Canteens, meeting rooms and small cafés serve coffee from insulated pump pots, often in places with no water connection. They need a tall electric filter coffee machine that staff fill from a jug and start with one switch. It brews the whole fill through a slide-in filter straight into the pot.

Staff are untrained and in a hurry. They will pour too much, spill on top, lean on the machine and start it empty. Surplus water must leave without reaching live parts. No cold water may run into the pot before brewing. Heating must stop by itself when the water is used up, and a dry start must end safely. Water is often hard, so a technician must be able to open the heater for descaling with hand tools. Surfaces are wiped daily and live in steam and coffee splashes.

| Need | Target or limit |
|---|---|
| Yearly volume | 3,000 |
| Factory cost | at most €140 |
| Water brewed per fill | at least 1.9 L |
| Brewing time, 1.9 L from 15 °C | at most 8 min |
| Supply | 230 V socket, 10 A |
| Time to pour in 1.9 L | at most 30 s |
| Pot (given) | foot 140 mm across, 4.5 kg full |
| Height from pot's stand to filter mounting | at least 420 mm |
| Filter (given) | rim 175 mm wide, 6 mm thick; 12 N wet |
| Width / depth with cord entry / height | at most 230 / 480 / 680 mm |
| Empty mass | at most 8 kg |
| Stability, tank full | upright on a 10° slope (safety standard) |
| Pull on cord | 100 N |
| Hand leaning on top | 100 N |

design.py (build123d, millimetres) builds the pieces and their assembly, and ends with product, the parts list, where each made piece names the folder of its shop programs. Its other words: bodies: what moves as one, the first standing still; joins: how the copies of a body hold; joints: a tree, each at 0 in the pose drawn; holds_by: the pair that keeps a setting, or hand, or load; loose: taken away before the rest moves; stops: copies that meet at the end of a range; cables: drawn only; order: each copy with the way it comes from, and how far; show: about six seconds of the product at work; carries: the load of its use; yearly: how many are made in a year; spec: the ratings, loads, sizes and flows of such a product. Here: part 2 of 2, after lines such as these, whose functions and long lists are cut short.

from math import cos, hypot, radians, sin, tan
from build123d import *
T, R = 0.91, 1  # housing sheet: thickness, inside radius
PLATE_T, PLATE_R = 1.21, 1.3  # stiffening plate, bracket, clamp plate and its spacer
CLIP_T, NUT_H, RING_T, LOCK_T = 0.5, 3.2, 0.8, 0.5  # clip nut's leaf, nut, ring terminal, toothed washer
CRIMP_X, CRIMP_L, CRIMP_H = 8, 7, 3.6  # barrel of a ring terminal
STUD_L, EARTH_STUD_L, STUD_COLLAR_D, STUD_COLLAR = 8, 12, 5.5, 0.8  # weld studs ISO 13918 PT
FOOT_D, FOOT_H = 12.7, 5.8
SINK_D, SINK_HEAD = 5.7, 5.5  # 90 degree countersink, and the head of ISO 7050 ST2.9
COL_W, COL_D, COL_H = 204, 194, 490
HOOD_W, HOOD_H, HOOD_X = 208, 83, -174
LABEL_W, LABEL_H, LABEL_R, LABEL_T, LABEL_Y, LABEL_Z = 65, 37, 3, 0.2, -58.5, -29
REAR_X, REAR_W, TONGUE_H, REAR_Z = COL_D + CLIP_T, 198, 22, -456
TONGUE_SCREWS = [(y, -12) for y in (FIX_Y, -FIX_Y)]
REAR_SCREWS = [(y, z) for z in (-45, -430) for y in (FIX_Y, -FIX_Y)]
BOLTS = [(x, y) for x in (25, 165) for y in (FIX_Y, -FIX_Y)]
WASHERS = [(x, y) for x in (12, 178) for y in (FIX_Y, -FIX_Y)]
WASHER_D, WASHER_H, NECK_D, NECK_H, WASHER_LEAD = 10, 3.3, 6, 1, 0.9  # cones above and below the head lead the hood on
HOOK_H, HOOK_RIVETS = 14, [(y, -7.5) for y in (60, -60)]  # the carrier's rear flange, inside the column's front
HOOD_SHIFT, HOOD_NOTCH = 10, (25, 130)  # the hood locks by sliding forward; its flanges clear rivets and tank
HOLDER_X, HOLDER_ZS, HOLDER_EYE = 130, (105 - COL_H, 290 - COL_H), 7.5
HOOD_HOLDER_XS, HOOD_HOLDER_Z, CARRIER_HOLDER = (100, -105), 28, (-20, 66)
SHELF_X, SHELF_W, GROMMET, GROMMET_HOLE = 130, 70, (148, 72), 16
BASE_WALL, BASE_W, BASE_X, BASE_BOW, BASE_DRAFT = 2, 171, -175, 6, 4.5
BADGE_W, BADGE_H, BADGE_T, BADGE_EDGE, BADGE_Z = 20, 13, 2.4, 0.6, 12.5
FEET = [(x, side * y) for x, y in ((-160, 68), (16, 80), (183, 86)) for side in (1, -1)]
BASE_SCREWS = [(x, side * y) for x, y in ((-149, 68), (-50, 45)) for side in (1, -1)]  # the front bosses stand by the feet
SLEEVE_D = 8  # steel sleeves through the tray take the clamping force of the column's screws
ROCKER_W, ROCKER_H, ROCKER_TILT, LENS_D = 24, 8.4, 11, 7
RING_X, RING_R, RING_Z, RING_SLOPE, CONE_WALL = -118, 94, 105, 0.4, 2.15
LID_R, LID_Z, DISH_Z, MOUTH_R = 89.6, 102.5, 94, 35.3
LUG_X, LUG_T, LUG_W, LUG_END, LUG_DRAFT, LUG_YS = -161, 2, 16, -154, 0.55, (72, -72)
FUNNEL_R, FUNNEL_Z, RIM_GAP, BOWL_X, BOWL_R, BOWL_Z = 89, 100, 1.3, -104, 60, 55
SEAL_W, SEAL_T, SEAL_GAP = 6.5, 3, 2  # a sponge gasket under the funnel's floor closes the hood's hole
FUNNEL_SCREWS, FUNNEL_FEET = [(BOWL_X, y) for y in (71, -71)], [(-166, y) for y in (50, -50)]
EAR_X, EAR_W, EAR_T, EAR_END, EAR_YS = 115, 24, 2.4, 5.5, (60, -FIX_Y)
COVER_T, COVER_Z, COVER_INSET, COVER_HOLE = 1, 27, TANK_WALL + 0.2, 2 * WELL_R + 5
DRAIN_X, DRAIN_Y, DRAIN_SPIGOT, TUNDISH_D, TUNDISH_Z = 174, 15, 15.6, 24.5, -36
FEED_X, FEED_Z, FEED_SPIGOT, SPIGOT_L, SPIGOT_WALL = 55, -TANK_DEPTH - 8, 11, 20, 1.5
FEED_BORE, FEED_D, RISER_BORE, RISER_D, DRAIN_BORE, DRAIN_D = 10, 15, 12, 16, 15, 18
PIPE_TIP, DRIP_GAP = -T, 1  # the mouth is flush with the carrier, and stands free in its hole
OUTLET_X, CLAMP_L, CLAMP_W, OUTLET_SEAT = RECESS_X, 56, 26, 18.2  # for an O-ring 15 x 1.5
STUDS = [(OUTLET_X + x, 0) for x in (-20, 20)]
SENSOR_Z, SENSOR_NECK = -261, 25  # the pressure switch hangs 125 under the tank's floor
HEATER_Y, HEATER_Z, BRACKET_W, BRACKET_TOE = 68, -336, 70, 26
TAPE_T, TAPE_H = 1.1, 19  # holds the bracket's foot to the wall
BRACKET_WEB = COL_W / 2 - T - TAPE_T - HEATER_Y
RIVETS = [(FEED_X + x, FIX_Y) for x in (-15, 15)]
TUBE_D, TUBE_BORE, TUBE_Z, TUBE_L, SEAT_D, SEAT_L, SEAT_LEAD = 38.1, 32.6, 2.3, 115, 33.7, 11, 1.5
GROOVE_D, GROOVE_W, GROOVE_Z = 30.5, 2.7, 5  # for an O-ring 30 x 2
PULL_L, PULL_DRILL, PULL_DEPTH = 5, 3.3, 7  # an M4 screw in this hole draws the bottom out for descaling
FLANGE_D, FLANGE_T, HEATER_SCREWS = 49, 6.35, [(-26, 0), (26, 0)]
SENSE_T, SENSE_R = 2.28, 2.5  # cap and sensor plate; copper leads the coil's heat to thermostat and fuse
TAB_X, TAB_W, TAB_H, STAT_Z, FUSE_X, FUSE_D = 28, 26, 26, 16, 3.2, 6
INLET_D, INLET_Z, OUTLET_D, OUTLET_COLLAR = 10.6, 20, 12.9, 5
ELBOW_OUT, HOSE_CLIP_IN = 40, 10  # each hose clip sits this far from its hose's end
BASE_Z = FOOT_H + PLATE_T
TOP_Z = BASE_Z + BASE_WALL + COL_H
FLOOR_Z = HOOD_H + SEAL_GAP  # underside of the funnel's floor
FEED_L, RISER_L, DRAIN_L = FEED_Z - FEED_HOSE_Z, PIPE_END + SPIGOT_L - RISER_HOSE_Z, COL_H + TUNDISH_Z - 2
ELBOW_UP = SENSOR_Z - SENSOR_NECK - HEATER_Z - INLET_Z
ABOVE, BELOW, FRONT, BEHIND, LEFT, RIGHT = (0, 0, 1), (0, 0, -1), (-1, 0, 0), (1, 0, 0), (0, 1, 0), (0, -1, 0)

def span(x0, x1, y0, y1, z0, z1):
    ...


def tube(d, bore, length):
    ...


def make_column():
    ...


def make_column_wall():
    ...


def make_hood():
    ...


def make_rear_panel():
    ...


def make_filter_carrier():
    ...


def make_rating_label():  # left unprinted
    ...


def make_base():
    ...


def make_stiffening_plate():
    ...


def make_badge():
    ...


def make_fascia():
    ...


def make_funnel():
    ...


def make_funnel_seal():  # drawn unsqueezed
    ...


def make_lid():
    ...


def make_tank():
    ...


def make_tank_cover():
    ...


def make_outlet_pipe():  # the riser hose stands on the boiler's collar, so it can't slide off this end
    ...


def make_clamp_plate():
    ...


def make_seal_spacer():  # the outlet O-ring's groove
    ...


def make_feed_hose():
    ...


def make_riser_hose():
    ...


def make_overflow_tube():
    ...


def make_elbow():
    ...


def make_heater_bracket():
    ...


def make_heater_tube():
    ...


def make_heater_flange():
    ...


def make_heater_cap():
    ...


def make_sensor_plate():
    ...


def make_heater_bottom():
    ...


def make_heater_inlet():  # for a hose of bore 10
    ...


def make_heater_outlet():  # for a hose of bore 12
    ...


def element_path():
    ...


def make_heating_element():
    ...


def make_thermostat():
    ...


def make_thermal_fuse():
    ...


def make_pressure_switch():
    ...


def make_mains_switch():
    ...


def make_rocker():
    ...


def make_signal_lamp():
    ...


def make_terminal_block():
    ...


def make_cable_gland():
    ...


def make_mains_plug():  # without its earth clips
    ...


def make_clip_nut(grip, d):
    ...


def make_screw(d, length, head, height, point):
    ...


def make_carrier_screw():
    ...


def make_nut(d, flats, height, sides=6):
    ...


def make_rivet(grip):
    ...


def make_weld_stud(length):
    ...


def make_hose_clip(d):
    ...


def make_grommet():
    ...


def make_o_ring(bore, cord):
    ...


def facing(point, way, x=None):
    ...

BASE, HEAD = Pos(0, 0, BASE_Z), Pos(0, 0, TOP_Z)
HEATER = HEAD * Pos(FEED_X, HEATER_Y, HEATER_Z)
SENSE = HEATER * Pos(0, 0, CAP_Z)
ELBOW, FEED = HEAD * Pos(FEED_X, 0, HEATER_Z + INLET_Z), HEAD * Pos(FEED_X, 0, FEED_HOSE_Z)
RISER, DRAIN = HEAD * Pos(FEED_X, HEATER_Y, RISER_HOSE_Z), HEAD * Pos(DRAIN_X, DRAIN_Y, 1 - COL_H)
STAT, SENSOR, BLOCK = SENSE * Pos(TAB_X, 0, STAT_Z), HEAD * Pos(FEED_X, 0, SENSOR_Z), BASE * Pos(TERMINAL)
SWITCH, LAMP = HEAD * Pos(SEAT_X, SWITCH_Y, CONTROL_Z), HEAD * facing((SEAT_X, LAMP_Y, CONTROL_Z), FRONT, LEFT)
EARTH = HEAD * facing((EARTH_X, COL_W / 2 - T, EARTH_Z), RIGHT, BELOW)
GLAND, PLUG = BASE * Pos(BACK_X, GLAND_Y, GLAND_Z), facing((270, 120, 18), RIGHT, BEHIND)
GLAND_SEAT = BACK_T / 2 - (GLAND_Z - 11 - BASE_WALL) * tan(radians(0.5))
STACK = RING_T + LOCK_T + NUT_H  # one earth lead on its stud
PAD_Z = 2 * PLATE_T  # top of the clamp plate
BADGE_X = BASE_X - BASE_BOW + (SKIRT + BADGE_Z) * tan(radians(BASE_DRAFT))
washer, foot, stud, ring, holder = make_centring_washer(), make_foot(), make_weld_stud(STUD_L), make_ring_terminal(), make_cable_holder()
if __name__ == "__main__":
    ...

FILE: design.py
    m4x8, m4x10, st35x13 = make_screw(4, 8, 8, 3.1, 0.5), make_screw(4, 10, 8, 3.1, 0.5), make_screw(3.5, 13, 6.6, 2.9, 2.8)
    nut, weld_nut, lock = make_nut(4, 7, NUT_H), make_nut(4, 7, 3.5, 4), tube(8, 4.3, LOCK_T)
    sleeve = tube(SLEEVE_D, 4.3, BASE_WALL)

    st35, st29 = make_screw(3.5, 9.5, 6.6, 2.9, 2.8), make_screw(2.9, 9.5, 5.5, 2.4, 2.3)
    clip, lug_clip = make_clip_nut(T, 3.5), make_clip_nut(LUG_T, 2.9)
    feed_clip, riser_clip, drain_clip = make_hose_clip(FEED_D), make_hose_clip(RISER_D), make_hose_clip(DRAIN_D)
    long_rivet, short_rivet, hook_rivet, sunk = make_rivet(WASHER_H + T), make_rivet(PLATE_T + T), make_rivet(2 * T), make_carrier_screw()
    assembly = Compound(children=[
        BASE * make_base(),  # Base-1
        Pos(0, 0, FOOT_H) * make_stiffening_plate(),  # Stiffening plate-1
        BASE * facing((BADGE_X, 0, BADGE_Z), (-1, 0, tan(radians(BASE_DRAFT))), RIGHT) * make_badge(),  # Badge-1
        HEAD * make_column(),  # Column-1
        HEAD * make_column_wall(),  # Column wall-1
        HEAD * Pos(REAR_X, 0, 0) * make_rear_panel(),  # Rear panel-1
        HEAD * facing((0, LABEL_Y, LABEL_Z), FRONT, RIGHT) * make_rating_label(),  # Rating label-1
        HEAD * make_hood(),  # Hood-1
        HEAD * make_fascia(),  # Fascia-1
        HEAD * make_filter_carrier(),  # Filter carrier-1
        HEAD * make_funnel(),  # Funnel-1
        HEAD * Pos(BOWL_X, 0, (HOOD_H + FLOOR_Z - SEAL_T) / 2) * make_funnel_seal(),  # Funnel seal-1
        HEAD * Pos(RING_X, 0, 0) * make_lid(),  # Lid-1
        HEAD * make_tank(),  # Tank-1
        HEAD * Pos(0, 0, COVER_Z) * make_tank_cover(),  # Tank cover-1
        HEAD * make_outlet_pipe(),  # Outlet pipe-1
        HEAD * Pos(OUTLET_X, 0, PLATE_T) * make_clamp_plate(),  # Clamp plate-1
        HEAD * Pos(OUTLET_X, 0, 0) * make_seal_spacer(),  # Seal spacer-1
        HEAD * Pos(OUTLET_X, 0, PLATE_T / 2) * make_o_ring(15, 1.5),  # Outlet O-ring-1
        *[HEAD * Pos(x, y, 0) * washer for x, y in WASHERS],  # Centring washer
        HEATER * make_heater_bracket(),  # Heater bracket-1
        HEATER * Pos(0, BRACKET_WEB, 2) * span(-BRACKET_W / 2, BRACKET_W / 2, 0, TAPE_T, 0, TAPE_H),  # Tape-1
        HEATER * make_heater_flange(),  # Heater flange-1
        HEATER * Pos(0, 0, TUBE_Z) * make_heater_tube(),  # Heater tube-1
        SENSE * Pos(0, 0, -SENSE_T) * make_heater_cap(),  # Heater cap-1
        SENSE * make_sensor_plate(),  # Sensor plate-1
        SENSE * Pos(0, 0, SENSE_T) * make_heater_outlet(),  # Heater outlet-1
        HEATER * facing((0, -TUBE_D / 2, INLET_Z), RIGHT) * make_heater_inlet(),  # Heater inlet-1
        HEATER * make_heater_bottom(),  # Heater bottom-1
        HEATER * Pos(0, 0, GROOVE_Z + GROOVE_W / 2) * make_o_ring(30, 2),  # Heater O-ring-1
        HEATER * make_heating_element(),  # Heating element-1
        STAT * make_thermostat(),  # Thermostat-1
        STAT * Pos(-SENSE_T, 0, 0) * make_thermal_fuse(),  # Thermal fuse-1
        ELBOW * make_elbow(),  # Elbow-1
        SENSOR * make_pressure_switch(),  # Pressure switch-1
        FEED * make_feed_hose(),  # Feed hose-1
        RISER * make_riser_hose(),  # Riser hose-1
        DRAIN * make_overflow_tube(),  # Overflow tube-1
        *[FEED * Pos(0, 0, z) * feed_clip for z in (HOSE_CLIP_IN, FEED_L - HOSE_CLIP_IN)],  # Feed clip
        *[ELBOW * facing(Vector(way) * (end - HOSE_CLIP_IN), way, BEHIND) * feed_clip for way, end in ((ABOVE, ELBOW_UP), (LEFT, ELBOW_OUT))],  # Feed clip
        *[RISER * Pos(0, 0, z) * riser_clip for z in (HOSE_CLIP_IN, RISER_L - HOSE_CLIP_IN)],  # Riser clip
        *[DRAIN * Pos(0, 0, z) * Rot(0, 0, 90) * drain_clip for z in (HOSE_CLIP_IN, DRAIN_L - HOSE_CLIP_IN)],  # Overflow clip
        SWITCH * make_mains_switch(),  # Mains switch-1
        SWITCH * Rot(0, 0, -ROCKER_TILT) * make_rocker(),  # Rocker-1
        LAMP * make_signal_lamp(),  # Signal lamp-1
        BLOCK * make_terminal_block(),  # Terminal block-1
        GLAND * facing((GLAND_SEAT, 0, 0), BEHIND, LEFT) * make_cable_gland(),  # Cable gland-1
        GLAND * facing((-GLAND_SEAT, 0, 0), FRONT, LEFT) * make_nut(16, 22, 5),  # Gland nut-1
        PLUG * make_mains_plug(),  # Mains plug-1
        *[Pos(x, y, FOOT_H) * foot for x, y in FEET],  # Foot
        *[HEAD * facing((HOLDER_X, COL_W / 2 - T, z), RIGHT, ABOVE) * holder for z in HOLDER_ZS],  # Cable holder
        *[HEAD * facing((x, HOOD_W / 2 - T, HOOD_HOLDER_Z), RIGHT, BEHIND) * holder for x in HOOD_HOLDER_XS],  # Cable holder
        HEAD * Pos(CARRIER_HOLDER) * holder,  # Cable holder
        HEAD * Pos(GROMMET) * make_grommet(),  # Grommet-1
        *[HEAD * Pos(x, y, 0) * stud for x, y in STUDS],  # Weld stud
        EARTH * make_weld_stud(EARTH_STUD_L),  # Earth stud-1
        *[HEAD * Pos(x, y, T - COL_H) * Rot(0, 0, 45) * weld_nut for x, y in BOLTS],  # Weld nut
        *[HEAD * Pos(x, y, WASHER_H) * long_rivet for x, y in WASHERS],  # Washer rivet
        *[HEAD * Pos(x, y, 0) * short_rivet for x, y in RIVETS],  # Bracket rivet
        *[HEAD * facing((0, y, z), FRONT) * hook_rivet for y, z in HOOK_RIVETS],  # Carrier rivet
        *[HEAD * facing((COL_D, y, z), BEHIND, (0, y, 0)) * clip for y, z in TONGUE_SCREWS + REAR_SCREWS],  # Clip nut

        *[HEAD * facing((EAR_X, y, 0), ABOVE, (0, y, 0)) * clip for y in EAR_YS],  # Clip nut

        *[HEAD * facing((LUG_X, y, T + CLIP_T), BELOW, FRONT) * lug_clip for y in LUG_YS],  # Fascia clip nut
        *[HEAD * facing((REAR_X + T, y, z), BEHIND) * st35 for y, z in TONGUE_SCREWS + REAR_SCREWS],  # Housing screw
        *[HEAD * Pos(EAR_X, y, CLIP_T + EAR_T) * st35 for y in EAR_YS],  # Housing screw
        *[facing((x, y, FOOT_H), BELOW) * st35x13 for x, y in BASE_SCREWS],  # Base screw
        *[HEAD * facing((LUG_X, y, (SINK_D - SINK_HEAD) / 2 - T), BELOW) * sunk for y in LUG_YS],  # Carrier screw
        *[HEAD * facing((x, y, HOOD_H - T), BELOW) * st29 for x, y in FUNNEL_SCREWS],  # Small screw
        BLOCK * Pos(0, 0, 9) * make_screw(2.9, 19, 5.5, 2.4, 2.3),  # Terminal screw-1
        *[facing((x, y, FOOT_H - LOCK_T), BELOW) * m4x10 for x, y in BOLTS],  # Column screw
        *[BASE * Pos(x, y, 0) * sleeve for x, y in BOLTS],  # Tray sleeve
        *[HEATER * facing((x, y, -PLATE_T - LOCK_T - RING_T * (x > 0)), BELOW) * m4x8 for x, y in HEATER_SCREWS],  # Heater screw
        *[HEAD * Pos(x, y, PAD_Z + LOCK_T + RING_T * (x < OUTLET_X)) * nut for x, y in STUDS],  # Nut
        *[EARTH * Pos(0, 0, STUD_COLLAR + RING_T + LOCK_T + k * STACK) * nut for k in (0, 1)],  # Nut
        STAT * facing((-SENSE_T - CLIP_T - LOCK_T, 0, 0), FRONT, LEFT) * nut,  # Nut
        *[Pos(x, y, FOOT_H - LOCK_T) * lock for x, y in BOLTS],  # Toothed washer
        *[HEAD * Pos(x, y, PAD_Z + RING_T * (x < OUTLET_X)) * lock for x, y in STUDS],  # Toothed washer
        *[EARTH * Pos(0, 0, STUD_COLLAR + RING_T + k * STACK) * lock for k in (0, 1)],  # Toothed washer
        *[HEATER * facing((x, y, -PLATE_T - RING_T * (x > 0)), BELOW) * lock for x, y in HEATER_SCREWS],  # Toothed washer
        STAT * facing((-SENSE_T - CLIP_T, 0, 0), FRONT) * lock,  # Toothed washer
        *[EARTH * Pos(0, 0, STUD_COLLAR + k * STACK) * Rot(0, 0, 180 * k) * ring for k in (0, 1)],  # Ring terminal
        HEAD * Pos(*STUDS[0], PAD_Z) * Rot(0, 0, 90) * ring,  # Ring terminal
        HEATER * facing((*HEATER_SCREWS[1], -PLATE_T), BELOW, BEHIND) * ring,  # Ring terminal
    ])


# Product

def thread(male, d, pitch, start, end):
    return {"male": male, "d": d, "pitch": pitch, "from": start, "to": end}


def bought(name, finish="stainless steel", **more):
    return {"bought": name, "finish": finish, **more}


def copies(name, first, last, step=1):
    return [f"{name}-{k}" for k in range(first, last + 1, step)]


def put(names, way=ABOVE, travel=30):
    return {"put": [names] if isinstance(names, str) else names, "from": way, "travel": travel}


def hose(name, body, *clips):
    """A hose with its clips slid on; they are let go once it is on its spigots."""
    return {"group": name, "steps": [put(body), *(put(clip, way) for clip, way in clips)]}


def at(frame, point, way):
    """A cable's point and heading, given in the frame of a piece."""
    return ["frame", (frame * Pos(point)).position, (frame * Pos(way)).position - frame.position]


def cable(colour, *through, d=2.6):
    return {"d": d, "finish": colour + " rubber", "through": through}


def loom(k):
    """The way of one of the long wires: up through the column's holders and the grommet, and forward through the hood's holders."""
    bundle = HEAD * Pos(3 * (k // 2) - 1.5, 3 * (k % 2) - 1.5, 3 * (k // 2) - 1.5)
    rise = [(HOLDER_X, COL_W / 2 - T - HOLDER_EYE, z) for z in HOLDER_ZS] + [(*GROMMET, 0)]
    return [*(at(bundle, point, ABOVE) for point in rise), *(at(bundle, (x, HOOD_W / 2 - T - HOLDER_EYE, HOOD_HOLDER_Z), FRONT) for x in HOOD_HOLDER_XS)]


STEEL, DARK = "stainless steel 304", "#404144 plastic"
MADE = {
    ("ABS V0", DARK): ["Base", "Fascia"],
    ("PP", DARK): ["Funnel", "Lid"],
    ("PP", "white plastic"): ["Tank", "Tank cover"],
    ("ABS", "light grey plastic"): ["Badge"],
    ("PET", "light grey plastic"): ["Rating label"],
    ("LDPE", "white plastic"): ["Overflow tube"],
    ("silicone", "white rubber"): ["Elbow", "Feed hose", "Riser hose"],
    ("galvanised steel DX51D", "zinc steel"): ["Stiffening plate", "Heater bracket"],
    ("foam", "black rubber"): ["Funnel seal"],  # EPDM sponge sheet
    ("copper", "copper"): ["Heater tube", "Heater cap", "Sensor plate", "Heater outlet", "Heater inlet"],
    (STEEL, "stainless steel"): ["Column", "Column wall", "Hood", "Rear panel", "Filter carrier", "Outlet pipe", "Clamp plate", "Seal spacer", "Centring washer",
                                 "Heater flange", "Heater bottom"],
}
pieces = {name: {"folder": name.lower().replace(" ", "_"), "material": material, "finish": finish} for (material, finish), names in MADE.items() for name in names}
pieces["Overflow tube"]["flexible"] = True
pieces["Heater flange"]["threads"] = [thread(False, 4, 0.7, (x, y, 0), (x, y, FLANGE_T)) for x, y in HEATER_SCREWS]
pieces["Heater bottom"]["threads"] = [thread(False, 4, 0.7, (0, 0, 0), (0, 0, PULL_L))]
ROCKER_SWITCH = "rocker switch 250 V 10 A, single pole, snap-in"
pieces |= {
    "Heating element": bought("coiled tubular heating element 230 V 1800 W, copper sheath", "copper", material="copper", grams=220),
    "Thermostat": bought("bimetal thermostat 110 C, 250 V 10 A, M4 stud", "white plastic", grams=8, threads=[thread(True, 4, 0.7, (0, 0, 0), (-8, 0, 0))]),
    "Thermal fuse": bought("thermal fuse 216 C, 250 V 10 A, sleeved, with strap", grams=3),
    "Pressure switch": bought("in-line water pressure switch with bypass, 250 V 10 A, on 155 off 125 mm", "white plastic", grams=35),
    "Mains switch": bought(ROCKER_SWITCH, "black plastic", grams=6),
    "Rocker": bought(ROCKER_SWITCH, "black plastic", grams=1),
    "Signal lamp": bought("neon signal lamp 230 V 0.3 W, snap-in", "#f0b020 plastic", grams=3),
    "Terminal block": bought("mains terminal block, 2 poles, 250 V 16 A", "white plastic", grams=12),
    "Cable gland": bought("GLAND M16", "black plastic"),
    "Gland nut": bought("gland lock nut M16x1.5", "black plastic", material="PA6", threads=[thread(False, 16, 1.5, (0, 0, 0), (0, 0, 5))]),
    "Mains plug": bought("earthed mains plug 250 V 16 A on cord H05VV-F 3G1.5", "black plastic", grams=45),
    "Heater O-ring": bought("ORING 30x2 silicone", "red rubber", material="silicone"),
    "Outlet O-ring": bought("ORING 15x1.5 silicone", "red rubber", material="silicone"),
    "Foot": bought("FOOT 12.7x5.8", "black rubber"),
    "Cable holder": bought("self-adhesive cable holder 10 mm", "white plastic", material="PA6"),
    "Grommet": bought(f"rubber grommet for a hole of {GROMMET_HOLE}, bore 12", "black rubber", material="rubber"),
    "Tape": bought(f"double-sided acrylic foam tape {TAPE_H} x {TAPE_T}, 150 C", "grey rubber", material="foam"),
    **{name: bought(f"spring band hose clip {d}", "zinc steel", material="spring steel") for name, d in (("Feed clip", FEED_D), ("Riser clip", RISER_D), ("Overflow clip", DRAIN_D))},
    **{name: bought(f"weld stud ISO 13918 PT M4x{length} A2, flange {STUD_COLLAR} high", material=STEEL, threads=[thread(True, 4, 0.7, (0, 0, STUD_COLLAR), (0, 0, length))])
       for name, length in (("Weld stud", STUD_L), ("Earth stud", EARTH_STUD_L))},
    "Weld nut": bought("square weld nut DIN 928 M4 A2", material=STEEL, threads=[thread(False, 4, 0.7, (0, 0, 0), (0, 0, 3.5))]),
    "Washer rivet": bought(f"RIVET 3x{WASHER_H + T:.1f}"),
    "Bracket rivet": bought(f"RIVET 3x{PLATE_T + T:.1f}"),
    "Carrier rivet": bought(f"RIVET 3x{2 * T:.1f}"),
    "Clip nut": bought("spring clip nut for 3.5 tapping screw", "zinc steel", material="spring steel", threads=[thread(False, 3.5, -1.575, (0, 0, -T), (0, 0, -T - 2.5))]),
    "Fascia clip nut": bought("spring clip nut for 2.9 tapping screw", "zinc steel", material="spring steel", threads=[thread(False, 2.9, -1.305, (0, 0, -LUG_T), (0, 0, -LUG_T - 2.5))]),
    "Housing screw": bought("TAPPING 3.5x9.5"),
    "Small screw": bought("TAPPING 2.9x9.5"),
    "Carrier screw": bought("countersunk tapping screw ISO 7050 ST2.9x9.5 A2", material=STEEL, threads=[thread(True, 2.9, -1.305, (0, 0, -1.3), (0, 0, -9.5))]),
    "Base screw": bought("TAPPING 3.5x13"),
    "Terminal screw": bought("TAPPING 2.9x19"),
    "Column screw": bought("ISO7045 M4x10"),
    "Tray sleeve": bought(f"plain spacer sleeve for M4, {SLEEVE_D} x 4.3 x {BASE_WALL}, A2", material=STEEL),
    "Heater screw": bought("ISO7045 M4x8"),
    "Nut": bought("ISO4032 M4"),
    "Toothed washer": bought("toothed lock washer DIN 6797 A 4.3 A2", material=STEEL),
    "Ring terminal": bought("crimp ring terminal M4, 1 to 2.5 mm2", "brass", material="brass C260"),
}

COIL, FUSE = element_path(), SENSE * Pos(TAB_X - SENSE_T - FUSE_X, 0, SENSE_T + FUSE_D / 2)
CORD_END, EARTH_LEAD = at(GLAND, (-18, 0, 0), FRONT), at(EARTH, (-CRIMP_X, 0, STUD_COLLAR + STACK + CRIMP_H / 2), FRONT)
cables = [
    cable("black", at(PLUG, (0, 0, 55), ABOVE), at(GLAND, (30, 0, 0), FRONT), CORD_END, d=8.5),  # the cord is 1.5 m long
    cable("brown", CORD_END, at(BLOCK, (10, -8.5, 11), FRONT)),
    cable("blue", CORD_END, at(BLOCK, (10, 8.5, 11), FRONT)),
    cable("green", CORD_END, at(BASE, (152, 30, 34), LEFT), at(EARTH, (CRIMP_X, 0, STUD_COLLAR + CRIMP_H / 2), FRONT)),
    # silicone wires whose insulated receptacles are left out
    # the hood is wired on the bench; its three tails are drawn down through the grommet as it goes on, and are connected from behind
    # live: terminal, rocker, pressure switch, thermostat, thermal fuse, element; then neutral
    cable("brown", at(BLOCK, (-10, -8.5, 11), FRONT), at(BASE, (100, 20, 45), LEFT), *loom(0), at(SWITCH, (42, 40, -2), RIGHT), at(SWITCH, (26, 5, 0), FRONT)),
    cable("black", at(SWITCH, (26, -5, 0), BEHIND), at(SWITCH, (46, 40, 1), LEFT), *[[body, p, -way] for body, p, way in loom(1)[:0:-1]],
          at(HEAD, (HOLDER_X, 50, SENSOR_Z - 15), RIGHT), at(SENSOR, (30, -5, 0), FRONT)),
    cable("black", at(SENSOR, (30, 5, 0), BEHIND), at(STAT, (35, -30, -25), ABOVE), at(STAT, (20, -5, 0), FRONT)),
    cable("black", at(STAT, (20, 5, 0), BEHIND), at(STAT, (15, 22, -4), FRONT), at(FUSE, (0, 16, 0), RIGHT)),
    cable("black", at(FUSE, (0, -16, 0), RIGHT), at(SENSE, (45, -30, 4), BEHIND), at(HEATER, COIL @ 1 + (COIL % 1) * 8, FRONT)),
    cable("blue", at(HEATER, COIL @ 0 - (COIL % 0) * 8, BEHIND), at(BASE, (112, 50, 90), BELOW), at(BLOCK, (-10, 8.5, 11), BEHIND)),
    # the lamp lies across the switched supply
    cable("black", at(SWITCH, (26, -5, 0), BEHIND), at(SWITCH, (44, 40, 6), LEFT), at(LAMP, (-2.5, 0, -33), ABOVE)),
    cable("blue", at(BLOCK, (-10, 8.5, 11), FRONT), at(BASE, (105, 25, 48), LEFT), *loom(2), at(LAMP, (2.5, 0, -33), ABOVE)),
    # earth to heater and carrier; hood, rear panel and bottom plate are each bonded by four screws
    cable("green", EARTH_LEAD, at(HEATER, (HEATER_SCREWS[1][0] + CRIMP_X, 0, -PLATE_T - CRIMP_H / 2), FRONT)),
    cable("green", EARTH_LEAD, *loom(3)[1:3], at(HEAD, (FEED_X, HEATER_Y + 14, 12), FRONT), at(HEAD, (*CARRIER_HOLDER, HOLDER_EYE), FRONT),
          at(HEAD, (STUDS[0][0], CRIMP_X, PAD_Z + CRIMP_H / 2), RIGHT)),
]

WALLS = ["Column wall-1", "Column-1"] * 4
product = {
    "name": "Pour-over filter coffee machine",
    "yearly": 3000,
    "pieces": pieces,
    "bodies": {"frame": ["Base-1"], "lid": ["Lid-1"], "rocker": ["Rocker-1"]},
    "joins": [
        # one furnace run with silver filler; the element's ends are sealed afterwards
        *[[name, "Heater tube-1", "braze"] for name in ("Heating element-1", "Heater cap-1", "Heater inlet-1", "Heater flange-1")],
        *[[name, "Heater cap-1", "braze"] for name in ("Sensor plate-1", "Heater outlet-1")], ["Heater outlet-1", "Sensor plate-1", "braze"],
        ["Clamp plate-1", "Outlet pipe-1", "weld"],  # TIG, all round on top
        ["Column wall-1", "Column-1", "weld"],  # spot welds along the lap
        *[[name, wall, "weld"] for name, wall in zip(copies("Weld nut", 1, 4), WALLS)],  # projection welds
        ["Earth stud-1", "Column wall-1", "weld"], *[[name, "Filter carrier-1", "weld"] for name in copies("Weld stud", 1, 2)],  # stud welds
        ["Badge-1", "Base-1", "glue"],
        # tape, label, feet and holders stick by their own adhesive
        ["Tape-1", "Heater bracket-1", "glue"], ["Tape-1", "Column wall-1", "glue"], ["Rating label-1", "Column-1", "glue"],
        *[[name, "Stiffening plate-1", "glue"] for name in copies("Foot", 1, len(FEET))],
        *[[name, wall, "glue"] for name, wall in zip(copies("Cable holder", 1, 5), ["Column wall-1"] * 2 + ["Hood-1"] * 2 + ["Filter carrier-1"])],
        *[[name, wall, "clamp"] for name, wall in zip(copies("Clip nut", 1, 8), WALLS)],
        *[[name, "Fascia-1", "clamp"] for name in copies("Fascia clip nut", 1, 2)],
        ["Mains switch-1", "Fascia-1", "snap"], ["Signal lamp-1", "Fascia-1", "snap"],
        ["Tank cover-1", "Tank-1", "rests"],
        # hoses are stretched over their spigots by hand, and drawn unstretched
        *[[name, end, "press"] for name, *ends in (("Feed hose-1", "Tank-1", "Pressure switch-1"), ("Elbow-1", "Pressure switch-1", "Heater inlet-1"),
                                                   ("Riser hose-1", "Heater outlet-1", "Outlet pipe-1"), ("Overflow tube-1", "Tank-1", "Base-1")) for end in ends],
        *[[f"{clip}-{k}", name, "clamp"] for clip, first, name in (("Feed clip", 1, "Feed hose-1"), ("Feed clip", 3, "Elbow-1"), ("Riser clip", 1, "Riser hose-1"),
                                                                 ("Overflow clip", 1, "Overflow tube-1")) for k in (first, first + 1)],
    ],
    "joints": [
        {"name": "lid", "type": "slide", "on": "frame", "moves": "lid", "at": [RING_X, 0, TOP_Z + LID_Z], "axis": ABOVE, "range": [0, 80], "loose": True},  # it lifts right off
        {"name": "switch", "type": "hinge", "on": "frame", "moves": "rocker", "at": SWITCH.position, "axis": ABOVE, "range": [0, 2 * ROCKER_TILT], "holds_by": ["Mains switch-1", "Rocker-1"]},
    ],
    "stops": [{"joint": "switch", "at": angle, "between": ["Rocker-1", "Mains switch-1"]} for angle in (0, 2 * ROCKER_TILT)],
    "cables": cables,
    "order": [
        {"group": "boiler", "steps": [
            put("Heater tube-1"), put("Heater flange-1", BELOW), put("Heater inlet-1", RIGHT), put("Heating element-1", travel=120), put("Heater cap-1"), put("Sensor plate-1"), put("Heater outlet-1")]},
        {"group": "bottom", "steps": [put("Heater bottom-1"), put("Heater O-ring-1")]},
        hose("elbow", "Elbow-1", ("Feed clip-3", ABOVE), ("Feed clip-4", LEFT)),
        hose("feed", "Feed hose-1", ("Feed clip-1", BELOW), ("Feed clip-2", ABOVE)),
        hose("riser", "Riser hose-1", ("Riser clip-1", BELOW), ("Riser clip-2", ABOVE)),
        hose("overflow", "Overflow tube-1", ("Overflow clip-1", BELOW), ("Overflow clip-2", ABOVE)),
        {"group": "heater", "steps": [
            put("@boiler"), put("@bottom", BELOW), put("Heater bracket-1", LEFT, 80), put("Ring terminal-4", BELOW), put(copies("Toothed washer", 9, 10), BELOW), put(copies("Heater screw", 1, 2), BELOW),
            put("Thermostat-1", BEHIND), *[{"put": [name], "path": [[-6, 0, 0], [0, 0, 40]]} for name in ("Thermal fuse-1", "Toothed washer-11", "Nut-5")],
            put("@elbow", RIGHT), put("Pressure switch-1"), put("@feed"), put("Tape-1", LEFT)]},
        {"group": "column", "steps": [
            put("Column wall-1"), put("Earth stud-1", RIGHT), put("Column-1", RIGHT, 60),
            *[{"put": [f"Weld nut-{k + 1}"], "path": [[0, 0, 5], [0, -y / 3, 0], [0, 0, -30]]} for k, (_, y) in enumerate(BOLTS)],
            put(copies("Centring washer", 1, 4)), put(copies("Washer rivet", 1, 4)), {"put": ["@heater"], "path": [[0, -30, 0], [220, 0, 0]]}, put(copies("Bracket rivet", 1, 2)),
            put(copies("Clip nut", 1, 8, 2), RIGHT, 15), put(copies("Clip nut", 2, 8, 2), LEFT, 15), put(copies("Cable holder", 1, 2), RIGHT), put("Grommet-1"), put("@riser", travel=200)]},
        {"group": "carrier", "steps": [put("Filter carrier-1"), put(copies("Weld stud", 1, 2)), put("Seal spacer-1"), put("Outlet O-ring-1"), put("Cable holder-5")]},
        {"group": "pipe", "steps": [put("Outlet pipe-1"), put("Clamp plate-1", BELOW)]},
        {"group": "funnel", "steps": [put("Funnel-1"), put("Funnel seal-1", BELOW, 80)]},
        {"group": "fascia", "steps": [put("Fascia-1"), put(copies("Fascia clip nut", 1, 2), BEHIND, 20), put(["Mains switch-1", "Rocker-1"], FRONT, 50), put("Signal lamp-1", FRONT, 50)]},
        {"group": "hood", "steps": [put("Hood-1"), put(copies("Cable holder", 3, 4), RIGHT), put("@fascia", FRONT, 170), put("@funnel", travel=100), put(copies("Small screw", 1, 2), BELOW)]},
        put("Base-1"), put("Stiffening plate-1", BELOW), put(copies("Base screw", 1, 4), BELOW), put(copies("Foot", 1, len(FEET)), BELOW), put("Badge-1", FRONT),
        put("Cable gland-1", BEHIND), put("Gland nut-1", FRONT, 15), put("Terminal block-1"), put("Terminal screw-1"), put("Mains plug-1"),
        put(copies("Tray sleeve", 1, 4)), put("@column", travel=60), put(copies("Toothed washer", 1, 4), BELOW), put(copies("Column screw", 1, 4), BELOW),
        *[put(name, RIGHT, 20) for name in ("Ring terminal-1", "Toothed washer-7", "Nut-3", "Ring terminal-2", "Toothed washer-8", "Nut-4")],
        put("@overflow", travel=500), put("@carrier"), put(copies("Carrier rivet", 1, 2), FRONT), put("Tank-1", travel=180), put(copies("Housing screw", 7, 8)), put("Tank cover-1"),
        put("@pipe"), put("Ring terminal-3"), put(copies("Toothed washer", 5, 6)), put(copies("Nut", 1, 2)),
        {"put": ["@hood"], "path": [[HOOD_SHIFT, 0, 0], [0, 0, 100]]}, put(copies("Carrier screw", 1, 2), BELOW),
        put("Rear panel-1", BEHIND), put(copies("Housing screw", 1, 6), BEHIND), put("Rating label-1", FRONT), put("Lid-1"),
    ],
    "show": [{"move": {"lid": 80}, "seconds": 1.5}, {"move": {"lid": 0}, "seconds": 1.5}, {"move": {"switch": 2 * ROCKER_TILT}, "seconds": 0.5}, {"light": True, "seconds": 2.5}],
    "carries": [{"on": ["Base-1"], "newtons": 45}, {"on": ["Tank-1"], "newtons": 23}, {"on": ["Filter carrier-1"], "newtons": 12}],  # full pot, full tank, wet filter
    "spec": {
        "volts": 230, "watts": 1800, "hot": {"Heating element-1": 160, "Heater tube-1": 115, "Heater O-ring-1": 100}, "size": [None, None, 600],
        "loads": [{"on": "Cable gland-1", "newtons": 100, "way": BEHIND}, {"on": "Lid-1", "newtons": 100, "way": BELOW}],  # the cord's pull, a leaning hand
        "flows": [{"of": "water", "bar": 0.04, "in": [BOWL_X, 0, TOP_Z + HOOD_H], "out": out, "bore": 2.5}  # brew and overflow
                  for out in ([OUTLET_X, 0, TOP_Z + PIPE_TIP + 2], [DRAIN_X, DRAIN_Y, BASE_Z])],
    },
}
